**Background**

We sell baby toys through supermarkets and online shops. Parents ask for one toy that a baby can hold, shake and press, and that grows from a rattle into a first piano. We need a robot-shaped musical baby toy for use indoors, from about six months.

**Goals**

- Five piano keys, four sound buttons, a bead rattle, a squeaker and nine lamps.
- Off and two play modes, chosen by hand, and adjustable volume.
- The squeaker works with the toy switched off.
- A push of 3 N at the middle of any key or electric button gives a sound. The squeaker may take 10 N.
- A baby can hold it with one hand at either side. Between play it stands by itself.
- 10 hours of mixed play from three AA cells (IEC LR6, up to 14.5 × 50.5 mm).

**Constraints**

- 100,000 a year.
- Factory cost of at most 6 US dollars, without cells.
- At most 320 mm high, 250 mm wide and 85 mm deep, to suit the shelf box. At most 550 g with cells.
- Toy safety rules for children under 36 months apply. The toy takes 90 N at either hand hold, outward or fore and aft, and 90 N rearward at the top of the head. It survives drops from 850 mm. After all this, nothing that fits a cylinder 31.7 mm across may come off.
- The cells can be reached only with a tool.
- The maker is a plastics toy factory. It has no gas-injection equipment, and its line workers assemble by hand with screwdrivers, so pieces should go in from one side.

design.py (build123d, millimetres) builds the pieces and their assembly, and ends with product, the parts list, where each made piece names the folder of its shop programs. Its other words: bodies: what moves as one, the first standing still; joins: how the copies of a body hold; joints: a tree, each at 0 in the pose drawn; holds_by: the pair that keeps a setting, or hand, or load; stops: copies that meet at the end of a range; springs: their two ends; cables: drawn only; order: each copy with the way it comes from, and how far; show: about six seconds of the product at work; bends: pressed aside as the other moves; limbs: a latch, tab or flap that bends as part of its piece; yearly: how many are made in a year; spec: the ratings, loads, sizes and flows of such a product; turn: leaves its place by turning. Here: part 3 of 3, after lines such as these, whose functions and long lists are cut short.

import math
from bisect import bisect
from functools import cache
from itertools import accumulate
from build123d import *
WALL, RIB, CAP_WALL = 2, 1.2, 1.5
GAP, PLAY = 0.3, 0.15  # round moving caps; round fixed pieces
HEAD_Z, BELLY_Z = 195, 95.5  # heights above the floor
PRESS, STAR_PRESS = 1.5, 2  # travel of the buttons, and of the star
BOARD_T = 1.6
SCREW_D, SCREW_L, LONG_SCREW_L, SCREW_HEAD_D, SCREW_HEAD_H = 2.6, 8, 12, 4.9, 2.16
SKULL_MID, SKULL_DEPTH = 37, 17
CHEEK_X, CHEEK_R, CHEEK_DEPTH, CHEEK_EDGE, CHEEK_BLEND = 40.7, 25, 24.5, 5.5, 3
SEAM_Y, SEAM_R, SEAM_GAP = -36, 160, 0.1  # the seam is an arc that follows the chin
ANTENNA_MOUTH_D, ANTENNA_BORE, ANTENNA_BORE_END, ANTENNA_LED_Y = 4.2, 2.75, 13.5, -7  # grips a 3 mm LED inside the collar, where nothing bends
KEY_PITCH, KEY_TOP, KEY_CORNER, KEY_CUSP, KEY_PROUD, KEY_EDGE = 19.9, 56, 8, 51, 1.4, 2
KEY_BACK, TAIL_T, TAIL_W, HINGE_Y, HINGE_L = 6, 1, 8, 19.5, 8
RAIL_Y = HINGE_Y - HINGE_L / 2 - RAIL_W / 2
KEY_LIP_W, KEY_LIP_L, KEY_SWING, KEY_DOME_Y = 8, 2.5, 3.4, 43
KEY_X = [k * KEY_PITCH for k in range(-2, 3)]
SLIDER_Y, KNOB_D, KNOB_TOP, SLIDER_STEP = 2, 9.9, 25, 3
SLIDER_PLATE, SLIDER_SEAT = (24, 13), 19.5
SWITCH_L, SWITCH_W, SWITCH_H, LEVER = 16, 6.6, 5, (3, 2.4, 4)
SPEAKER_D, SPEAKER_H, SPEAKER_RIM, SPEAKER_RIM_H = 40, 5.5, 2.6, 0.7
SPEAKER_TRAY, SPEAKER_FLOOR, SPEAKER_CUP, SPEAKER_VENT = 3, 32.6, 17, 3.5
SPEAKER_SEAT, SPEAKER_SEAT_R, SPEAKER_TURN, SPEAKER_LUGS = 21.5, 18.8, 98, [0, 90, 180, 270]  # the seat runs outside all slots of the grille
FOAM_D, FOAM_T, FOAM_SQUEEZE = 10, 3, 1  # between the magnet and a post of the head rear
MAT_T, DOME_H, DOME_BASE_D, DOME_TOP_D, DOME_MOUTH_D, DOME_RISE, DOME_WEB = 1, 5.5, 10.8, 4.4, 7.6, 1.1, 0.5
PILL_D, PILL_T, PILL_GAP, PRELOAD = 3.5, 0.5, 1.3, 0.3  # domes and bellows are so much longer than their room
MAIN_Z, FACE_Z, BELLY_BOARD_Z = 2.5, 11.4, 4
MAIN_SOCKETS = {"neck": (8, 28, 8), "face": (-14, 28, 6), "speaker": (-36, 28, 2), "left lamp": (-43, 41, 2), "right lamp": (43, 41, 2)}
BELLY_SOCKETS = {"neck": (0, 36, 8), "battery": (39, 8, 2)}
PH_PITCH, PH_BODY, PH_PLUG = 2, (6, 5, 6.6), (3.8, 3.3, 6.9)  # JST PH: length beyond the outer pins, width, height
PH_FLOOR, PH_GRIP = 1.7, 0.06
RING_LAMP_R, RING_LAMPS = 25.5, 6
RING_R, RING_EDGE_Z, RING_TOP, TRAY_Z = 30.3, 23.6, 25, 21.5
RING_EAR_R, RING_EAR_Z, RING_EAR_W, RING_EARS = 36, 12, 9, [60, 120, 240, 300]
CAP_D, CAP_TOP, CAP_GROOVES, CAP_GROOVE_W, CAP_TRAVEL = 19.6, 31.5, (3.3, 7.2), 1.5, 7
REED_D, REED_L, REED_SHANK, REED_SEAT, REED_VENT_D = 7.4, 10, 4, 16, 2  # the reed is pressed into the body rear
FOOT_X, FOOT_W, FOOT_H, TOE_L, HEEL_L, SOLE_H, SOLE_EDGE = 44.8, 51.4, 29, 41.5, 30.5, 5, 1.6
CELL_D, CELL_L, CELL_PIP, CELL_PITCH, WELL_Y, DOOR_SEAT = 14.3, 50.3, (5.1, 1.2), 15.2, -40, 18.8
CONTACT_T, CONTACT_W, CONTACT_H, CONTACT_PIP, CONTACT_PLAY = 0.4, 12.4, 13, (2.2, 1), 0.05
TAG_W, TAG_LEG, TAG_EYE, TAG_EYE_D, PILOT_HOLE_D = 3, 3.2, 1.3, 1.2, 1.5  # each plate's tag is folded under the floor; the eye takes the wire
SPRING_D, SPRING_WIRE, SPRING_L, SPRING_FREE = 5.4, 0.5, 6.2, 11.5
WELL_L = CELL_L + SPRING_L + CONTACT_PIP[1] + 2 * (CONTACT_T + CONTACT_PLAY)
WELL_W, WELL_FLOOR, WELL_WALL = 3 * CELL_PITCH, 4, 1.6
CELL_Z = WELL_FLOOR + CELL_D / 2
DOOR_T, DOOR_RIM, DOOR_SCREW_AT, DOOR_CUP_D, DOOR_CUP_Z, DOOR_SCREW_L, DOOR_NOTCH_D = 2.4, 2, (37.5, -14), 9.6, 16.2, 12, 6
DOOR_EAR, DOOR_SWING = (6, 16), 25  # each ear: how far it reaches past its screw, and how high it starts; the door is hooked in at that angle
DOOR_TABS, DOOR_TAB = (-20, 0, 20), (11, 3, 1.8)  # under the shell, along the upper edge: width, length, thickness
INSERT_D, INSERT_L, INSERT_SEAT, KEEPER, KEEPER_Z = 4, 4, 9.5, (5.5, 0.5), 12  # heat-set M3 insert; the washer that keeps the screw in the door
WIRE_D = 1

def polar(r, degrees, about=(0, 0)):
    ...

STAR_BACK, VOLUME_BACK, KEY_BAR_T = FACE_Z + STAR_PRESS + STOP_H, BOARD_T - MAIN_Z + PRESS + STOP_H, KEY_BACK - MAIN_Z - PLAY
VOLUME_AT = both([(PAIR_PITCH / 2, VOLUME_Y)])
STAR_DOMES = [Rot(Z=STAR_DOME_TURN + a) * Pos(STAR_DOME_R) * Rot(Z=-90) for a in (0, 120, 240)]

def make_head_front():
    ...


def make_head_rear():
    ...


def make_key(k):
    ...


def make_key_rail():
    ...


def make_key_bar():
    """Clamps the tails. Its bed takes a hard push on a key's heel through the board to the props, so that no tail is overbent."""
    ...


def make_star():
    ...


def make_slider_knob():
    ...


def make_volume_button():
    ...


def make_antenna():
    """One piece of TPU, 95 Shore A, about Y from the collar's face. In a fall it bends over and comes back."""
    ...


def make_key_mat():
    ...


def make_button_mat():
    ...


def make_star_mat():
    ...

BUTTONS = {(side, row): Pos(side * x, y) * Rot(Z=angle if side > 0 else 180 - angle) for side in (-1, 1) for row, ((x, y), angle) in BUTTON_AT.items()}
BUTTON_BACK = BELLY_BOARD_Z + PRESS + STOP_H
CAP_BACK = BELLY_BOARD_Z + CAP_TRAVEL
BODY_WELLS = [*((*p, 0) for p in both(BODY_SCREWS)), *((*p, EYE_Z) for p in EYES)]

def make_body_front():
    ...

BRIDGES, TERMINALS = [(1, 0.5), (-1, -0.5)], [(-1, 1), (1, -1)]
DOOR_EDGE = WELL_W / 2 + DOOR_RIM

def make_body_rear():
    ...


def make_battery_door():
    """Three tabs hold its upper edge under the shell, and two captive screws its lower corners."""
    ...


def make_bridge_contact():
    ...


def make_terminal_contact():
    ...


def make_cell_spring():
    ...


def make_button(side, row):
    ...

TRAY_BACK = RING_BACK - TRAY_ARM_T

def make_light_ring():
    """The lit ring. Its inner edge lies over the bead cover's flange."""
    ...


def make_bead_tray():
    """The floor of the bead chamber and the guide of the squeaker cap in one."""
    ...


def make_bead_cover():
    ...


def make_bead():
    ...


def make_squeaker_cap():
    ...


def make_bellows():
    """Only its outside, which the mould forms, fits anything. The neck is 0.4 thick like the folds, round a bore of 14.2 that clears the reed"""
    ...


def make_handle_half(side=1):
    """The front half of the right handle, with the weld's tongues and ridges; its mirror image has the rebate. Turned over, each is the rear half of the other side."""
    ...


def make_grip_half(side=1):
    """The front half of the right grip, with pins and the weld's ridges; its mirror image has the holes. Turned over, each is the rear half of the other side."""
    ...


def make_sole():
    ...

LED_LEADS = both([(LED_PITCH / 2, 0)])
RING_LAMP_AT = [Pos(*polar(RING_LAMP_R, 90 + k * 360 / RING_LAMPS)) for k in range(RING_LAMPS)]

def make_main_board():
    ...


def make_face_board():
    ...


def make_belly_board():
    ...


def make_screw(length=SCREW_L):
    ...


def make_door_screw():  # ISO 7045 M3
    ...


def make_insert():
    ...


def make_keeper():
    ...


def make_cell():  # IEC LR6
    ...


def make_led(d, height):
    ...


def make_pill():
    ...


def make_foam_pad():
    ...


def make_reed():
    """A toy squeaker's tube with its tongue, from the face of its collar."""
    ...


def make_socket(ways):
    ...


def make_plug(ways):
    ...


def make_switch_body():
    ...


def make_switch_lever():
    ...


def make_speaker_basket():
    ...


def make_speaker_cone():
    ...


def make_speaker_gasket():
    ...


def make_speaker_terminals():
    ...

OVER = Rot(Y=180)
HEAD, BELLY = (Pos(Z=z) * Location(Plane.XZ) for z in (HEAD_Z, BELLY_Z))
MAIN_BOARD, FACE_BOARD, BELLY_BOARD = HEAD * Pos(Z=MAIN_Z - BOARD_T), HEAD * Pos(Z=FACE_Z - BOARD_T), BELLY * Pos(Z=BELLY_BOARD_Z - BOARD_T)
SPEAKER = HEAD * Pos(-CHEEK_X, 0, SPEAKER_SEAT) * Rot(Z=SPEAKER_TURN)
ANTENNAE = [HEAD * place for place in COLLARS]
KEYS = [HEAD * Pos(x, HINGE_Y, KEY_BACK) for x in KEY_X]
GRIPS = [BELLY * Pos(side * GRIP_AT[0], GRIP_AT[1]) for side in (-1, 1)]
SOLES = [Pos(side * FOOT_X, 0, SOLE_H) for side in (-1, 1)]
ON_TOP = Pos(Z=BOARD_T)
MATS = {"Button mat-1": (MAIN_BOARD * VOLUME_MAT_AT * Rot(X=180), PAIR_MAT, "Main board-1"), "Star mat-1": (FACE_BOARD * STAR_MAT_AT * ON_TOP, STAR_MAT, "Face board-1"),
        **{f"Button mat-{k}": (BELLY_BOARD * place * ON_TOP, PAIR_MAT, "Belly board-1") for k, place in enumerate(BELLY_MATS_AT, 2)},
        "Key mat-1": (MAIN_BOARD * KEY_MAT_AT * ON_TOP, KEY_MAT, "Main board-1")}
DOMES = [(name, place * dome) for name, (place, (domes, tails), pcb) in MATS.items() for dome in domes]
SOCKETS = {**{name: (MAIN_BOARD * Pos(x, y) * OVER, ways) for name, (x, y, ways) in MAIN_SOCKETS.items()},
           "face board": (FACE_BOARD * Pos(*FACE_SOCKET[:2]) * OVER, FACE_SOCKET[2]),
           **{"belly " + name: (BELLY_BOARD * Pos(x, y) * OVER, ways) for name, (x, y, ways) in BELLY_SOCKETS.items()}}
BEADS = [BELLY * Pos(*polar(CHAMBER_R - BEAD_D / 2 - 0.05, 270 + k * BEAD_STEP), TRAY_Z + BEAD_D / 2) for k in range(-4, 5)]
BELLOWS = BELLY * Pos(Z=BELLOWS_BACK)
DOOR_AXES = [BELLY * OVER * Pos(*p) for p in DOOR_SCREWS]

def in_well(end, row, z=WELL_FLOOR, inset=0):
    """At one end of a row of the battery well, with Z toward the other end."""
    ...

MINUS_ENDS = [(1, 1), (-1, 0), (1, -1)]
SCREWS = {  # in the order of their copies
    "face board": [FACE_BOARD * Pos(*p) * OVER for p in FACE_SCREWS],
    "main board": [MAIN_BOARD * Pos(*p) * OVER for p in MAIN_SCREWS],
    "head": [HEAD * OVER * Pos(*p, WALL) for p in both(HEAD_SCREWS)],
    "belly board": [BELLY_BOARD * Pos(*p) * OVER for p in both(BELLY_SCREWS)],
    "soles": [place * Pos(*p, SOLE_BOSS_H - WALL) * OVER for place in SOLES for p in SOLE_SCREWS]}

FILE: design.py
if __name__ == "__main__":
    handle_ridge, handle_rebate = make_handle_half(1), make_handle_half(-1)
    antenna, grip_pins, grip_holes, sole, bead = make_antenna(), make_grip_half(1), make_grip_half(-1), make_sole(), make_bead()
    button_mat, pill, volume_button, led_3, led_5 = make_button_mat(), make_pill(), make_volume_button(), make_led(3, 5.2), make_led(5, 8.6)
    bridge, terminal, spring, cell = make_bridge_contact(), make_terminal_contact(), make_cell_spring(), make_cell()
    screw, long_screw, door_screw, insert, keeper = make_screw(), make_screw(LONG_SCREW_L), make_door_screw(), make_insert(), make_keeper()
    sockets_of, plugs_of = ({ways: make(ways) for ways in (2, 6, 8)} for make in (make_socket, make_plug))
    assembly = Compound(children=[
        BELLY * make_body_front(),  # Body front-1
        BELLY * OVER * make_body_rear(),  # Body rear-1
        HEAD * make_head_front(),  # Head front-1
        HEAD * OVER * make_head_rear(),  # Head rear-1
        *[place * sole for place in SOLES],  # Sole
        *[place * handle_ridge for place in (GRIPS[0] * OVER, GRIPS[1])],  # Handle half with ridge
        *[place * handle_rebate for place in (GRIPS[0], GRIPS[1] * OVER)],  # Handle half with rebate
        *[place * grip_pins for place in (GRIPS[0] * OVER, GRIPS[1])],  # Grip half with pins
        *[place * grip_holes for place in (GRIPS[0], GRIPS[1] * OVER)],  # Grip half with holes
        *[place * antenna for place in ANTENNAE],  # Antenna
        *[place * Pos(0, ANTENNA_LED_Y) * Rot(X=-90) * led_3 for place in ANTENNAE],  # Antenna LED
        KEYS[0] * make_key(-2),  # Red key-1
        KEYS[1] * make_key(-1),  # Green key-1
        KEYS[2] * make_key(0),  # Orange key-1
        KEYS[3] * make_key(1),  # Yellow key-1
        KEYS[4] * make_key(2),  # Blue key-1
        HEAD * Pos(0, RAIL_Y, KEY_BACK + TAIL_T) * make_key_rail(),  # Key rail-1
        HEAD * Pos(0, RAIL_Y, KEY_BACK - KEY_BAR_T) * make_key_bar(),  # Key bar-1
        *[HEAD * Pos(x, RAIL_Y, KEY_BACK - KEY_BAR_T) * OVER * long_screw for x in KEY_X[1::2]],  # Key bar screw
        HEAD * Pos(CHEEK_X, 0, STAR_BACK) * make_star(),  # Star lens-1
        HEAD * Pos(SLIDER_STEP, SLIDER_Y, SLIDER_SEAT) * make_slider_knob(),  # Slider knob-1
        *[HEAD * Pos(*p, -VOLUME_BACK) * OVER * volume_button for p in VOLUME_AT],  # Volume button
        SPEAKER * make_speaker_basket(),  # Speaker basket-1
        SPEAKER * make_speaker_cone(),  # Speaker cone-1
        SPEAKER * make_speaker_gasket(),  # Speaker gasket-1
        SPEAKER * make_speaker_terminals(),  # Speaker terminals-1
        SPEAKER * Pos(Z=-SPEAKER_H - FOAM_T) * make_foam_pad(),  # Foam pad-1
        MAIN_BOARD * make_main_board(),  # Main board-1
        FACE_BOARD * make_face_board(),  # Face board-1
        BELLY_BOARD * make_belly_board(),  # Belly board-1
        FACE_BOARD * Pos(0, SLIDER_Y, BOARD_T) * make_switch_body(),  # Slide switch body-1
        FACE_BOARD * Pos(SLIDER_STEP, SLIDER_Y, BOARD_T + SWITCH_H) * make_switch_lever(),  # Slide switch lever-1
        FACE_BOARD * Pos(CHEEK_X) * ON_TOP * led_5,  # Star LED-1
        *[BELLY_BOARD * place * ON_TOP * led_5 for place in RING_LAMP_AT],  # Ring LED
        MATS["Key mat-1"][0] * make_key_mat(),  # Key mat-1
        MATS["Star mat-1"][0] * make_star_mat(),  # Star mat-1
        *[MATS[f"Button mat-{k}"][0] * button_mat for k in (1, 2, 3)],  # Button mat
        *[place * Pos(Z=PILL_GAP) * pill for mat, place in DOMES],  # Carbon pill
        *[place * sockets_of[2] for place, ways in SOCKETS.values() if ways == 2],  # Socket 2 way
        *[place * sockets_of[6] for place, ways in SOCKETS.values() if ways == 6],  # Socket 6 way
        *[place * sockets_of[8] for place, ways in SOCKETS.values() if ways == 8],  # Socket 8 way
        *[place * Pos(Z=PH_FLOOR) * plugs_of[2] for place, ways in SOCKETS.values() if ways == 2],  # Plug 2 way
        *[place * Pos(Z=PH_FLOOR) * plugs_of[6] for place, ways in SOCKETS.values() if ways == 6],  # Plug 6 way
        *[place * Pos(Z=PH_FLOOR) * plugs_of[8] for place, ways in SOCKETS.values() if ways == 8],  # Plug 8 way
        BELLY * BUTTONS[-1, "upper"] * Pos(Z=BUTTON_BACK) * make_button(-1, "upper"),  # Yellow button-1
        BELLY * BUTTONS[-1, "lower"] * Pos(Z=BUTTON_BACK) * make_button(-1, "lower"),  # Green button-1
        BELLY * BUTTONS[1, "upper"] * Pos(Z=BUTTON_BACK) * make_button(1, "upper"),  # Orange button-1
        BELLY * BUTTONS[1, "lower"] * Pos(Z=BUTTON_BACK) * make_button(1, "lower"),  # Pink button-1
        BELLY * make_light_ring(),  # Light ring-1
        BELLY * make_bead_tray(),  # Bead tray-1
        *[BELLY * Pos(*polar(RING_EAR_R, a), TRAY_BACK) * OVER * long_screw for a in RING_EARS],  # Tray screw
        BELLY * Pos(Z=TRAY_Z) * make_bead_cover(),  # Bead cover-1
        *[BEADS[k] * bead for k in (0, 2, 8)],  # White bead
        *[BEADS[k] * bead for k in (1, 4)],  # Blue bead
        *[BEADS[k] * bead for k in (3, 6)],  # Green bead
        BEADS[5] * bead,  # Red bead-1
        BEADS[7] * bead,  # Yellow bead-1
        BELLY * Pos(Z=CAP_BACK) * make_squeaker_cap(),  # Squeaker cap-1
        BELLOWS * make_bellows(),  # Bellows-1
        BELLY * Pos(Z=-REED_SEAT) * make_reed(),  # Squeaker reed-1
        *[in_well(*p) * bridge for p in BRIDGES],  # Bridge contact
        *[in_well(*p) * terminal for p in TERMINALS],  # Terminal contact
        *[in_well(*p, CELL_Z, CONTACT_T) * spring for p in MINUS_ENDS],  # Cell spring
        *[in_well(*p, CELL_Z, CONTACT_T + SPRING_L) * cell for p in MINUS_ENDS],  # AA cell
        BELLY * OVER * Pos(0, WELL_Y, DOOR_SEAT) * make_battery_door(),  # Battery door-1
        *[place * Pos(Z=DOOR_CUP_Z + WALL) * door_screw for place in DOOR_AXES],  # Door screw

        *[place * Pos(Z=KEEPER_Z) * keeper for place in DOOR_AXES],  # Screw keeper
        *[place * Pos(Z=INSERT_SEAT) * insert for place in DOOR_AXES],  # Door insert
        *[BELLY * OVER * Pos(x, y, z + WALL) * long_screw for x, y, z in BODY_WELLS],  # Body screw
        *[place * screw for places in SCREWS.values() for place in places],  # Screw
    ])


# ================================================================ The product
def at(place, x=0, y=0, z=0):
    return [round(v, 3) for v in (place * Pos(x, y, z)).position]


def way(place, x=0, y=0, z=0):
    return [round(b - a, 3) for a, b in zip(at(place), at(place, x, y, z))]


def copies(name, first, last=None):
    return [f"{name}-{k}" for k in range(first, (last or first) + 1)]


def screws(where):
    names = [name for name, places in SCREWS.items() for place in places]
    return [f"Screw-{k}" for k, name in enumerate(names, 1) if name == where]


def connector(part, name):
    ways = SOCKETS[name][1]
    return f"{part} {ways} way-{[n for n, s in SOCKETS.items() if s[1] == ways].index(name) + 1}"


def put(names, side=(0, 1, 0), travel=60):
    return {"put": [names] if isinstance(names, str) else names, "from": list(side), "travel": travel}


def group(name, first, *steps):
    return {"group": name, "steps": [{"put": [first]}, *steps]}


def wire(colour, *points):
    return {"d": WIRE_D, "finish": f"{colour} plastic", "through": [["frame", at(frame, *p), way(frame, *d)] for frame, p, d in points]}


def pin(name, k):
    """Where wire k, counted from pin 1 on the right, leaves a plug: its x and y, and the height of the plug's back."""
    place, ways = SOCKETS[name]
    x, y, z = at(place, 0, 0, PH_FLOOR + PH_PLUG[2])
    return x - (k - (ways - 1) / 2) * PH_PITCH, z - (BELLY_Z if name.startswith("belly") else HEAD_Z), -y


BACK, FORE, UP, DOWN, BEND = (0, 0, -1), (0, 0, 1), (0, 1, 0), (0, -1, 0), 4
RIBBON = ["red", "orange", "yellow", "green", "blue", "grey", "white", "black"]


def neck_wire(k):
    (x0, y0, z0), (x1, y1, z1) = pin("neck", k), pin("belly neck", k)
    return wire(RIBBON[k], (HEAD, (x0, y0, z0), BACK), (HEAD, (x0, y0 - BEND, z0 - BEND), DOWN), (HEAD, (x1, -12, z0 - BEND), DOWN), (HEAD, (x1, SEAM_Y + 10, -3), DOWN),
                (HEAD, (x1, SEAM_Y - 5, -3), DOWN), (BELLY, (x1, y1 + BEND, z1 - BEND), DOWN), (BELLY, (x1, y1, z1), FORE))


def face_wire(k):
    (x0, y0, z0), (x1, y1, z1) = pin("face", k), pin("face board", k)
    return wire((RIBBON[:5] + RIBBON[-1:])[k], (HEAD, (x0, y0, z0), BACK), (HEAD, (x0, y0 - BEND, z0 - BEND), DOWN), (HEAD, (x0, y0 - 16, z1 - BEND - 2), DOWN), (HEAD, (x1, y1 + BEND, z1 - BEND), DOWN), (HEAD, (x1, y1, z1), FORE))


def speaker_wire(k):
    x1, y1, z1 = pin("speaker", k)
    tab = (SPEAKER_CUP * (0.1 - 0.2 * k), -(SPEAKER_FLOOR + SPEAKER_CUP) / 4)
    return wire(("red", "black")[k], (SPEAKER, (*tab, -SPEAKER_TRAY - 1.3), BACK), (SPEAKER, (*tab, -SPEAKER_SEAT), BACK), (HEAD, (x1, y1 - 2 * BEND, z1 - BEND), UP), (HEAD, (x1, y1 - BEND, z1 - BEND), UP), (HEAD, (x1, y1, z1), FORE))


def lamp_wire(side, k):
    x1, y1, z1 = pin(("left lamp", "right lamp")[side], k)
    return wire(("red", "black")[k], (ANTENNAE[side], (LED_LEADS[1 - k][0], ANTENNA_LED_Y - 4, 0), DOWN), (ANTENNAE[side], (LED_LEADS[1 - k][0], ANTENNA_LED_Y - 9, -3), (0, -1, -1.5)),
                (HEAD, (x1, y1 + BEND, z1 - BEND), DOWN), (HEAD, (x1, y1, z1), FORE))


def battery_wire(k):
    """From the tag's eye along the well's floor, then in a loop that lets the body rear be laid aside."""
    (end, row), (x1, y1, z1) = TERMINALS[k], pin("belly battery", k)
    x0, y0, z0 = -end * (WELL_L / 2 - CONTACT_PLAY - 2 * CONTACT_T - TAG_LEG + TAG_EYE), WELL_Y + row * CELL_PITCH, WELL_WALL + CONTACT_T + WIRE_D / 2 - WELL_FLOOR
    across = [(BELLY, (0, WELL_Y - 3, z0), (1, 0.8, 0))] if row < 0 else []
    x, z = 22 - PH_PITCH * k, z1 - BEND - 1.5 * k
    return wire(("red", "black")[k], (BELLY, (x0, y0, z0), (end, 0, 0)), *across, (BELLY, (x, WELL_Y + WELL_W / 2 + WELL_WALL, z0), UP), (BELLY, (x + 2, 0, z), UP),
                (BELLY, (x + 2, 33, z), UP), (BELLY, (x1, 33, z), DOWN), (BELLY, (x1, y1 + BEND, z), DOWN), (BELLY, (x1, y1, z1), FORE))


KEY_NAMES = {"do": "Red key", "re": "Green key", "mi": "Orange key", "fa": "Yellow key", "so": "Blue key"}
BUTTON_NAMES = {"mode": "Yellow button", "song": "Green button", "drum": "Orange button", "melody": "Pink button"}
# Each slide that presses domes: its cap, where it stands, its way, its travel, the shell that keeps it in, and the board that stops it.
PUSHED = {"volume down": ("Volume button-1", DOMES[0][1], -1, PRESS, "Head rear-1", "Main board-1"), "volume up": ("Volume button-2", DOMES[1][1], -1, PRESS, "Head rear-1", "Main board-1"),
          "star": ("Star lens-1", HEAD * Pos(CHEEK_X, 0, FACE_Z), 1, STAR_PRESS, "Head front-1", "Face board-1"),
          **{f"{use} button": (f"{name}-1", DOMES[5 + k][1], 1, PRESS, "Body front-1", "Belly board-1") for k, (use, name) in enumerate(BUTTON_NAMES.items())}}
RETURNS = ["volume down", "volume up", *["star"] * len(STAR_DOMES), *(f"{use} button" for use in BUTTON_NAMES), *(f"key {note}" for note in KEY_NAMES)]  # what each dome returns
WHITE, BLUE = "#f2f2ee plastic", "#2a83c0 plastic"
BEAD_COLOURS = {"White": ("#f5f0ea", 3), "Blue": ("#4aa0d8", 2), "Green": ("#9ad83c", 2), "Red": ("#e0303a", 1), "Yellow": ("#f0d840", 1)}
SWITCH = "slide switch SP3T, 3 positions with detents, 16 x 6.6, 3 mm travel, 0.5 A"
LOUDSPEAKER = "small loudspeaker 40 x 5.5, 8 ohm, 1 W"
FRONT = (0, -1, 0)


def made(name, finish, material="ABS", folder=None, **more):
    return {name: {"folder": folder or name.lower().replace(" ", "_"), "material": material, "finish": finish, **more}}


def bought(name, sold_as, material, finish, grams, **more):
    return {name: {"bought": sold_as, "material": material, "finish": finish, "grams": grams, **more}}


def mat_group(name, side):
    pills = [f"Carbon pill-{k}" for k, (mat, place) in enumerate(DOMES, 1) if mat == name]
    return [group(name.lower(), name, put(pills, [-v for v in side], 10)), put(f"@{name.lower()}", side, 20)]


def towards(end):
    return way(BELLY * OVER, -end)


product = {
    "name": "Robot-shaped musical baby toy",
    "yearly": 100000,
    "pieces": {
        **made("Body front", WHITE), **made("Body rear", WHITE), **made("Head front", WHITE, "PC/ABS"), **made("Head rear", WHITE, "PC/ABS"),
        **made("Sole", WHITE), **made("Battery door", WHITE), **made("Volume button", BLUE),
        **made("Handle half with ridge", BLUE), **made("Handle half with rebate", BLUE),
        **made("Grip half with pins", "#ee8a30 plastic"), **made("Grip half with holes", "#ee8a30 plastic"),
        **made("Antenna", "#ff7a35 translucent plastic", "TPU"), **made("Star lens", "#ff6a24 translucent plastic"), **made("Light ring", "#dc2c22 translucent plastic"),
        **made("Red key", "#dc4c34 plastic"), **made("Green key", "#62d040 plastic"), **made("Orange key", "#ee9430 plastic"),
        **made("Yellow key", "#d4dc3a plastic"), **made("Blue key", "#70c4e4 plastic"),
        **made("Yellow button", "#d4dc3a plastic"), **made("Green button", "#62d040 plastic"), **made("Orange button", "#ee9430 plastic"), **made("Pink button", "#ea6e72 plastic"),
        **made("Key rail", WHITE), **made("Key bar", WHITE), **made("Bead tray", "#b81c1c plastic"),
        **made("Slider knob", BLUE), **made("Squeaker cap", "#3a92c4 plastic"), **made("Bead cover", "clear"),
        **{name: piece for colour, (tint, count) in BEAD_COLOURS.items() for name, piece in made(f"{colour} bead", f"{tint} plastic", "PS", "bead", rattles=True).items()},
        **made("Bellows", "#e8e8e0 plastic", "LDPE", flexible=True),
        **made("Key mat", "grey rubber", "silicone"), **made("Star mat", "grey rubber", "silicone"), **made("Button mat", "grey rubber", "silicone"),
        **made("Bridge contact", "nickel", "brass C260", set=True), **made("Terminal contact", "nickel", "brass C260", set=True), **made("Cell spring", "nickel", "spring steel"),
        **made("Main board", "green", "FR4"), **made("Face board", "green", "FR4"), **made("Belly board", "green", "FR4"),
        **bought("Speaker basket", LOUDSPEAKER, "zinc steel", "zinc steel", 10.3),
        **bought("Speaker cone", LOUDSPEAKER, "paper or polyester film", "black", 0.32, flexible=True),
        **bought("Speaker gasket", LOUDSPEAKER, "grey board", "grey", 0.18),
        **bought("Speaker terminals", LOUDSPEAKER, "epoxy board with solder pads", "green", 0.074),
        **bought("Slide switch body", SWITCH, "zinc steel", "zinc steel", 1.1), **bought("Slide switch lever", SWITCH, "pom", "black plastic", 0.05),
        **bought("Carbon pill", "conductive carbon pill 3.5 x 0.5 for keypads", "silicone", "black rubber", 0.006),
        **bought("Foam pad", f"self-adhesive EVA foam pad {FOAM_D} x {FOAM_T}", "foam", "black rubber", 0.03),
        **bought("Squeaker reed", "toy squeaker reed, 7.4 x 10", "PP", "white plastic", 0.2),
        **bought("Screw keeper", "push-on retaining washer for M3, polyamide", "PA6", "white plastic", 0.02),
        **{name: piece for ways in (2, 6, 8) for name, piece in (
            *bought(f"Socket {ways} way", f"JST PH socket B{ways}B-PH-SM4-TB, 2 A", "PA6", "#e6dcc0 plastic", 0.1 * ways).items(),
            *bought(f"Plug {ways} way", f"JST PH plug PHR-{ways} with crimp contacts, 2 A", "PA6", "white plastic", 0.06 * ways).items())},
        "Antenna LED": {"bought": "LED 3", "finish": "#ffb060 clear"}, "Star LED": {"bought": "LED 5", "finish": "#ffd040 clear"}, "Ring LED": {"bought": "LED 5", "finish": "#ff8040 clear"},
        "AA cell": {"bought": "CELL AA"},
        "Screw": {"bought": f"TAPPING {SCREW_D}x{SCREW_L}"}, **{name: {"bought": f"TAPPING {SCREW_D}x{LONG_SCREW_L}"} for name in ("Key bar screw", "Tray screw", "Body screw")},
        "Door screw": {"bought": f"ISO7045 M3x{DOOR_SCREW_L}"}, "Door insert": {"bought": f"INSERT M3x{INSERT_L}"}},
    "bodies": {
        "frame": ["Body front-1"],
        **{name: [cap] for name, (cap, *rest) in PUSHED.items()},
        "slider": ["Slider knob-1", "Slide switch lever-1"],
        "squeaker": ["Squeaker cap-1"]},
    "joins": [
        ["Foam pad-1", "Speaker basket-1", "glue"], ["Speaker gasket-1", "Head front-1", "glue"],  # a bead of soft glue seals the speaker's rim on its seat
        ["Squeaker reed-1", "Body rear-1", "press"],
        ["Bead cover-1", "Bead tray-1", "weld"],  # all five welds are ultrasonic
        *([f"Handle half with ridge-{k}", f"Handle half with rebate-{k}", "weld"] for k in (1, 2)),
        *([f"Grip half with pins-{k}", f"Grip half with holes-{k}", "weld"] for k in (1, 2)),
        *([f"Antenna LED-{k}", f"Antenna-{k}", "press"] for k in (1, 2)),
        *([f"Carbon pill-{k}", mat, "overmould"] for k, (mat, place) in enumerate(DOMES, 1)),
        *([mat, pcb, "snap"] for mat, (place, layout, pcb) in MATS.items()),
        ["Slide switch body-1", "Face board-1", "solder"], ["Star LED-1", "Face board-1", "solder"],
        *([led, "Belly board-1", "solder"] for led in copies("Ring LED", 1, RING_LAMPS)),
        *([connector("Socket", name), "Main board-1" if name in MAIN_SOCKETS else name.split()[0].title() + " board-1", "solder"] for name in SOCKETS),
        ["Cell spring-1", "Bridge contact-1", "solder"], ["Cell spring-2", "Bridge contact-2", "solder"], ["Cell spring-3", "Terminal contact-2", "solder"],
        *([connector("Plug", name), connector("Socket", name), "press"] for name in SOCKETS),  # held by their friction lock, and pulled off by hand
        *([f"Door insert-{k}", "Body rear-1", "press"] for k in (1, 2)),  # pressed in hot, so that the boss melts round the knurl
        *([f"Screw keeper-{k}", f"Door screw-{k}", "press"] for k in (1, 2))],  # pushed over the thread, in which it catches
    "limbs": [{"name": f"key {note}", "of": f"{name}-1", "box": [[-KEY_PITCH / 2, 0, -KEY_BACK], [KEY_PITCH / 2, KEY_TOP, SKULL_DEPTH]],
               "at": at(place, 0, 0, TAIL_T / 2), "axis": [-1, 0, 0], "range": [0, KEY_SWING]} for place, (note, name) in zip(KEYS, KEY_NAMES.items())],
    "joints": [
        *({"name": name, "type": "slide", "on": "frame", "moves": name, "at": at(place, 0, 0, DOME_H), "axis": [0, sign, 0], "range": [0, travel]} for name, (cap, place, sign, travel, *rest) in PUSHED.items()),
        {"name": "slider", "type": "slide", "on": "frame", "moves": "slider", "at": at(HEAD, SLIDER_STEP, SLIDER_Y, FACE_Z + SWITCH_H), "axis": [1, 0, 0], "range": [-2 * SLIDER_STEP, 0],
         "holds_by": ["Slide switch body-1", "Slide switch lever-1"]},
        {"name": "squeaker", "type": "slide", "on": "frame", "moves": "squeaker", "at": at(BELLY, 0, 0, TRAY_Z), "axis": [0, 1, 0], "range": [0, CAP_TRAVEL]}],
    "stops": [
        *({"joint": f"key {note}", "at": end, "between": [f"key {note}", other]} for note in KEY_NAMES for end, other in ((0, "Head front-1"), (KEY_SWING, "Main board-1"))),
        *({"joint": name, "at": end, "between": [cap, other]} for name, (cap, place, sign, travel, shell, pcb) in PUSHED.items() for end, other in ((0, shell), (travel, pcb))),
        *({"joint": "slider", "at": end, "between": ["Slide switch lever-1", "Slide switch body-1"]} for end in (-2 * SLIDER_STEP, 0)),
        {"joint": "squeaker", "at": 0, "between": ["Squeaker cap-1", "Bead tray-1"]}, {"joint": "squeaker", "at": CAP_TRAVEL, "between": ["Squeaker cap-1", "Belly board-1"]}],
    "springs": [*({"copy": mat, "from": ["frame", at(place)], "to": [body, at(place, z=DOME_H)]} for (mat, place), body in zip(DOMES, RETURNS)),
                {"copy": "Bellows-1", "from": ["frame", at(BELLOWS)], "to": ["squeaker", at(BELLY, z=CAP_BACK)]}],
    "bends": [[mat, PUSHED[body][0] if body in PUSHED else body] for body, mat in {body: mat for (mat, place), body in zip(DOMES, RETURNS)}.items()],
    # Rails. VBAT: three AA cells, 4.5 V, 0.25 A at full volume and 0.45 A in peaks; battery lead, 0.5 A resettable fuse on the belly board, neck lead, face lead, slide switch.
    # VCC: 4.2 V, from either "on" position of the switch through a Schottky diode on the main board, which blocks reversed cells. The switch is the only stop circuit.
    # The mode divider returns to an output of the chip, which is low only while the chip is awake: asleep, only the chip draws current.
    # Speaker, 8 ohm 1 W, driven with 0.5 W: the chip's PWM pair through a transistor bridge, speaker lead. Antenna and star lamps, 10 mA each: chip outputs, lamp leads and face lead.
    # Six ring lamps, 40 mA: transistor Q1, neck lead. Chip inputs: keys and volume on the main board, star by the face lead, belly buttons by the neck lead. The chip is bought with its program and sounds.
    "cables": [*map(neck_wire, range(8)), *map(face_wire, range(6)), *map(speaker_wire, range(2)), *(lamp_wire(side, k) for side in (0, 1) for k in (0, 1)), *map(battery_wire, range(2))],
    # The plugs come crimped on their leads. The leads are soldered to speaker, antenna lamps and terminal tags before these are shut in,
    # and the battery lead is plugged in with the body rear lying beside the front; the order names the plugs alone
    "order": [
        {"put": ["Body front-1"]},
        group("bead chamber", "Bead tray-1", *(put(f"{colour} bead-{k + 1}", FRONT, 20) for colour, (tint, count) in BEAD_COLOURS.items() for k in range(count)), put("Bead cover-1", FRONT, 20)),
        put("Light ring-1"), put("@bead chamber"), put(copies("Tray screw", 1, len(RING_EARS))), put("Squeaker cap-1"), put([f"{name}-1" for name in BUTTON_NAMES.values()]),
        group("belly board", "Belly board-1", put([connector("Socket", "belly " + name) for name in BELLY_SOCKETS], travel=20), put(copies("Ring LED", 1, RING_LAMPS), FRONT, 20),
              *mat_group("Button mat-2", FRONT), *mat_group("Button mat-3", FRONT)),
        put("@belly board"), put(screws("belly board")), put("Bellows-1"),
        # The head rear lies on its back with the volume buttons in their sleeves, and the face, in which nothing is loose, comes down on it.
        group("head", "Head rear-1", put(copies("Volume button", 1, 2), FRONT),
              group("face", "Head front-1",
                    put([f"Speaker {part}-1" for part in ("basket", "cone", "gasket", "terminals")]), put("Foam pad-1"), put(["Star lens-1", "Slider knob-1"]),
                    group("face board", "Face board-1", put(connector("Socket", "face board"), travel=20), put(["Slide switch body-1", "Slide switch lever-1"], FRONT, 20), put("Star LED-1", FRONT, 20),
                          *mat_group("Star mat-1", FRONT)),
                    put("@face board"), put(screws("face board")),
                    put("Key rail-1"), *(put(f"{name}-1") for name in KEY_NAMES.values()), put("Key bar-1"), put(copies("Key bar screw", 1, 2)),
                    group("main board", "Main board-1", put([connector("Socket", name) for name in MAIN_SOCKETS], travel=20), *mat_group("Button mat-1", (0, 1, 0)), *mat_group("Key mat-1", FRONT)),
                    put("@main board"), put(screws("main board")),
                    *(step for k, place in enumerate(ANTENNAE, 1) for step in (group(f"antenna {k}", f"Antenna-{k}", put(f"Antenna LED-{k}", way(place, 0, -1), 20)), put(f"@antenna {k}"))),
                    put([connector("Plug", name) for name in (*MAIN_SOCKETS, "face board")])),
              put("@face", FRONT), put(screws("head"))),
        put("@head"),
        group("left rod", "Handle half with rebate-1", put("Handle half with ridge-1", travel=30)),
        group("left handle", "Grip half with holes-1", put("@left rod", travel=30), put("Grip half with pins-1", travel=30)), put("@left handle"),
        group("right rod", "Handle half with ridge-2", put("Handle half with rebate-2", travel=30)),
        group("right handle", "Grip half with pins-2", put("@right rod", travel=30), put("Grip half with holes-2", travel=30)), put("@right handle"),
        put([connector("Plug", "belly " + name) for name in BELLY_SOCKETS]),
        group("back", "Body rear-1", put(copies("Door insert", 1, 2), FRONT, 30), put("Squeaker reed-1", FRONT, 30),
              *(step for k, plate in enumerate(("Bridge contact-1", "Bridge contact-2", "Terminal contact-2")) for step in (
                  group(f"contact {k + 1}", plate, put(f"Cell spring-{k + 1}", towards(MINUS_ENDS[k][0]), 20)), put(f"@contact {k + 1}", travel=40))),
              put("Terminal contact-1", travel=40)),
        put("@back", travel=80), put(copies("Body screw", 1, len(BODY_WELLS))),
        put(copies("Sole", 1, 2), (0, 0, -1), 30), put(screws("soles"), (0, 0, -1), 30),
        put(copies("AA cell", 1, 3)),
        put(copies("Screw keeper", 1, 2), travel=20),  # they lie in their pockets, and the screws are driven through them
        {"put": ["Battery door-1"], "turn": {"at": at(BELLY * OVER, 0, WELL_Y + DOOR_EDGE + GAP, DOOR_SEAT + DOOR_TAB[2]), "axis": [1, 0, 0], "angle": DOOR_SWING},
         "path": [[0, *polar(2 * DOOR_TAB[1], DOOR_SWING - 90)], [0, 30, 0]]},
        put(copies("Door screw", 1, 2), travel=20)],
    "show": [
        {"move": {"slider": -2 * SLIDER_STEP}, "seconds": 0.4}, {"move": {"slider": 0}, "seconds": 0.4}, {"light": True, "seconds": 0.3},
        *({"move": {f"key {other}": KEY_SWING * (other == note) for other in KEY_NAMES}, "seconds": 0.35} for note in [*KEY_NAMES, None]),
        *({"move": {f"{other} button": PRESS * (other == use) for other in BUTTON_NAMES}, "seconds": 0.35} for use in [*BUTTON_NAMES, None]),
        {"move": {"star": STAR_PRESS, "volume up": PRESS}, "seconds": 0.3}, {"move": {"star": 0, "volume up": 0, "volume down": PRESS, "squeaker": CAP_TRAVEL}, "seconds": 0.45},
        {"move": {"volume down": 0, "squeaker": 0}, "seconds": 0.4}],
    # The loads on a handle and on the head, and the drop, are those of the toy standards' abuse tests.
    "spec": {"size": [218.5, TOE_L + HEEL_L, 281], "grams": 540, "volts": 4.5, "watts": 1.1, "run_hours": 10, "use": "toy, indoor", "drop_mm": 850,
             "loads": [*({"on": "Handle half with ridge-2", "newtons": 90, "way": pull, "at": at(GRIPS[1])} for pull in ([1, 0, 0], [0, 1, 0])),
                       {"on": "Head front-1", "newtons": 90, "way": [0, 1, 0], "at": at(HEAD, 0, KEY_TOP + 8, SKULL_DEPTH - WALL)}]},
}
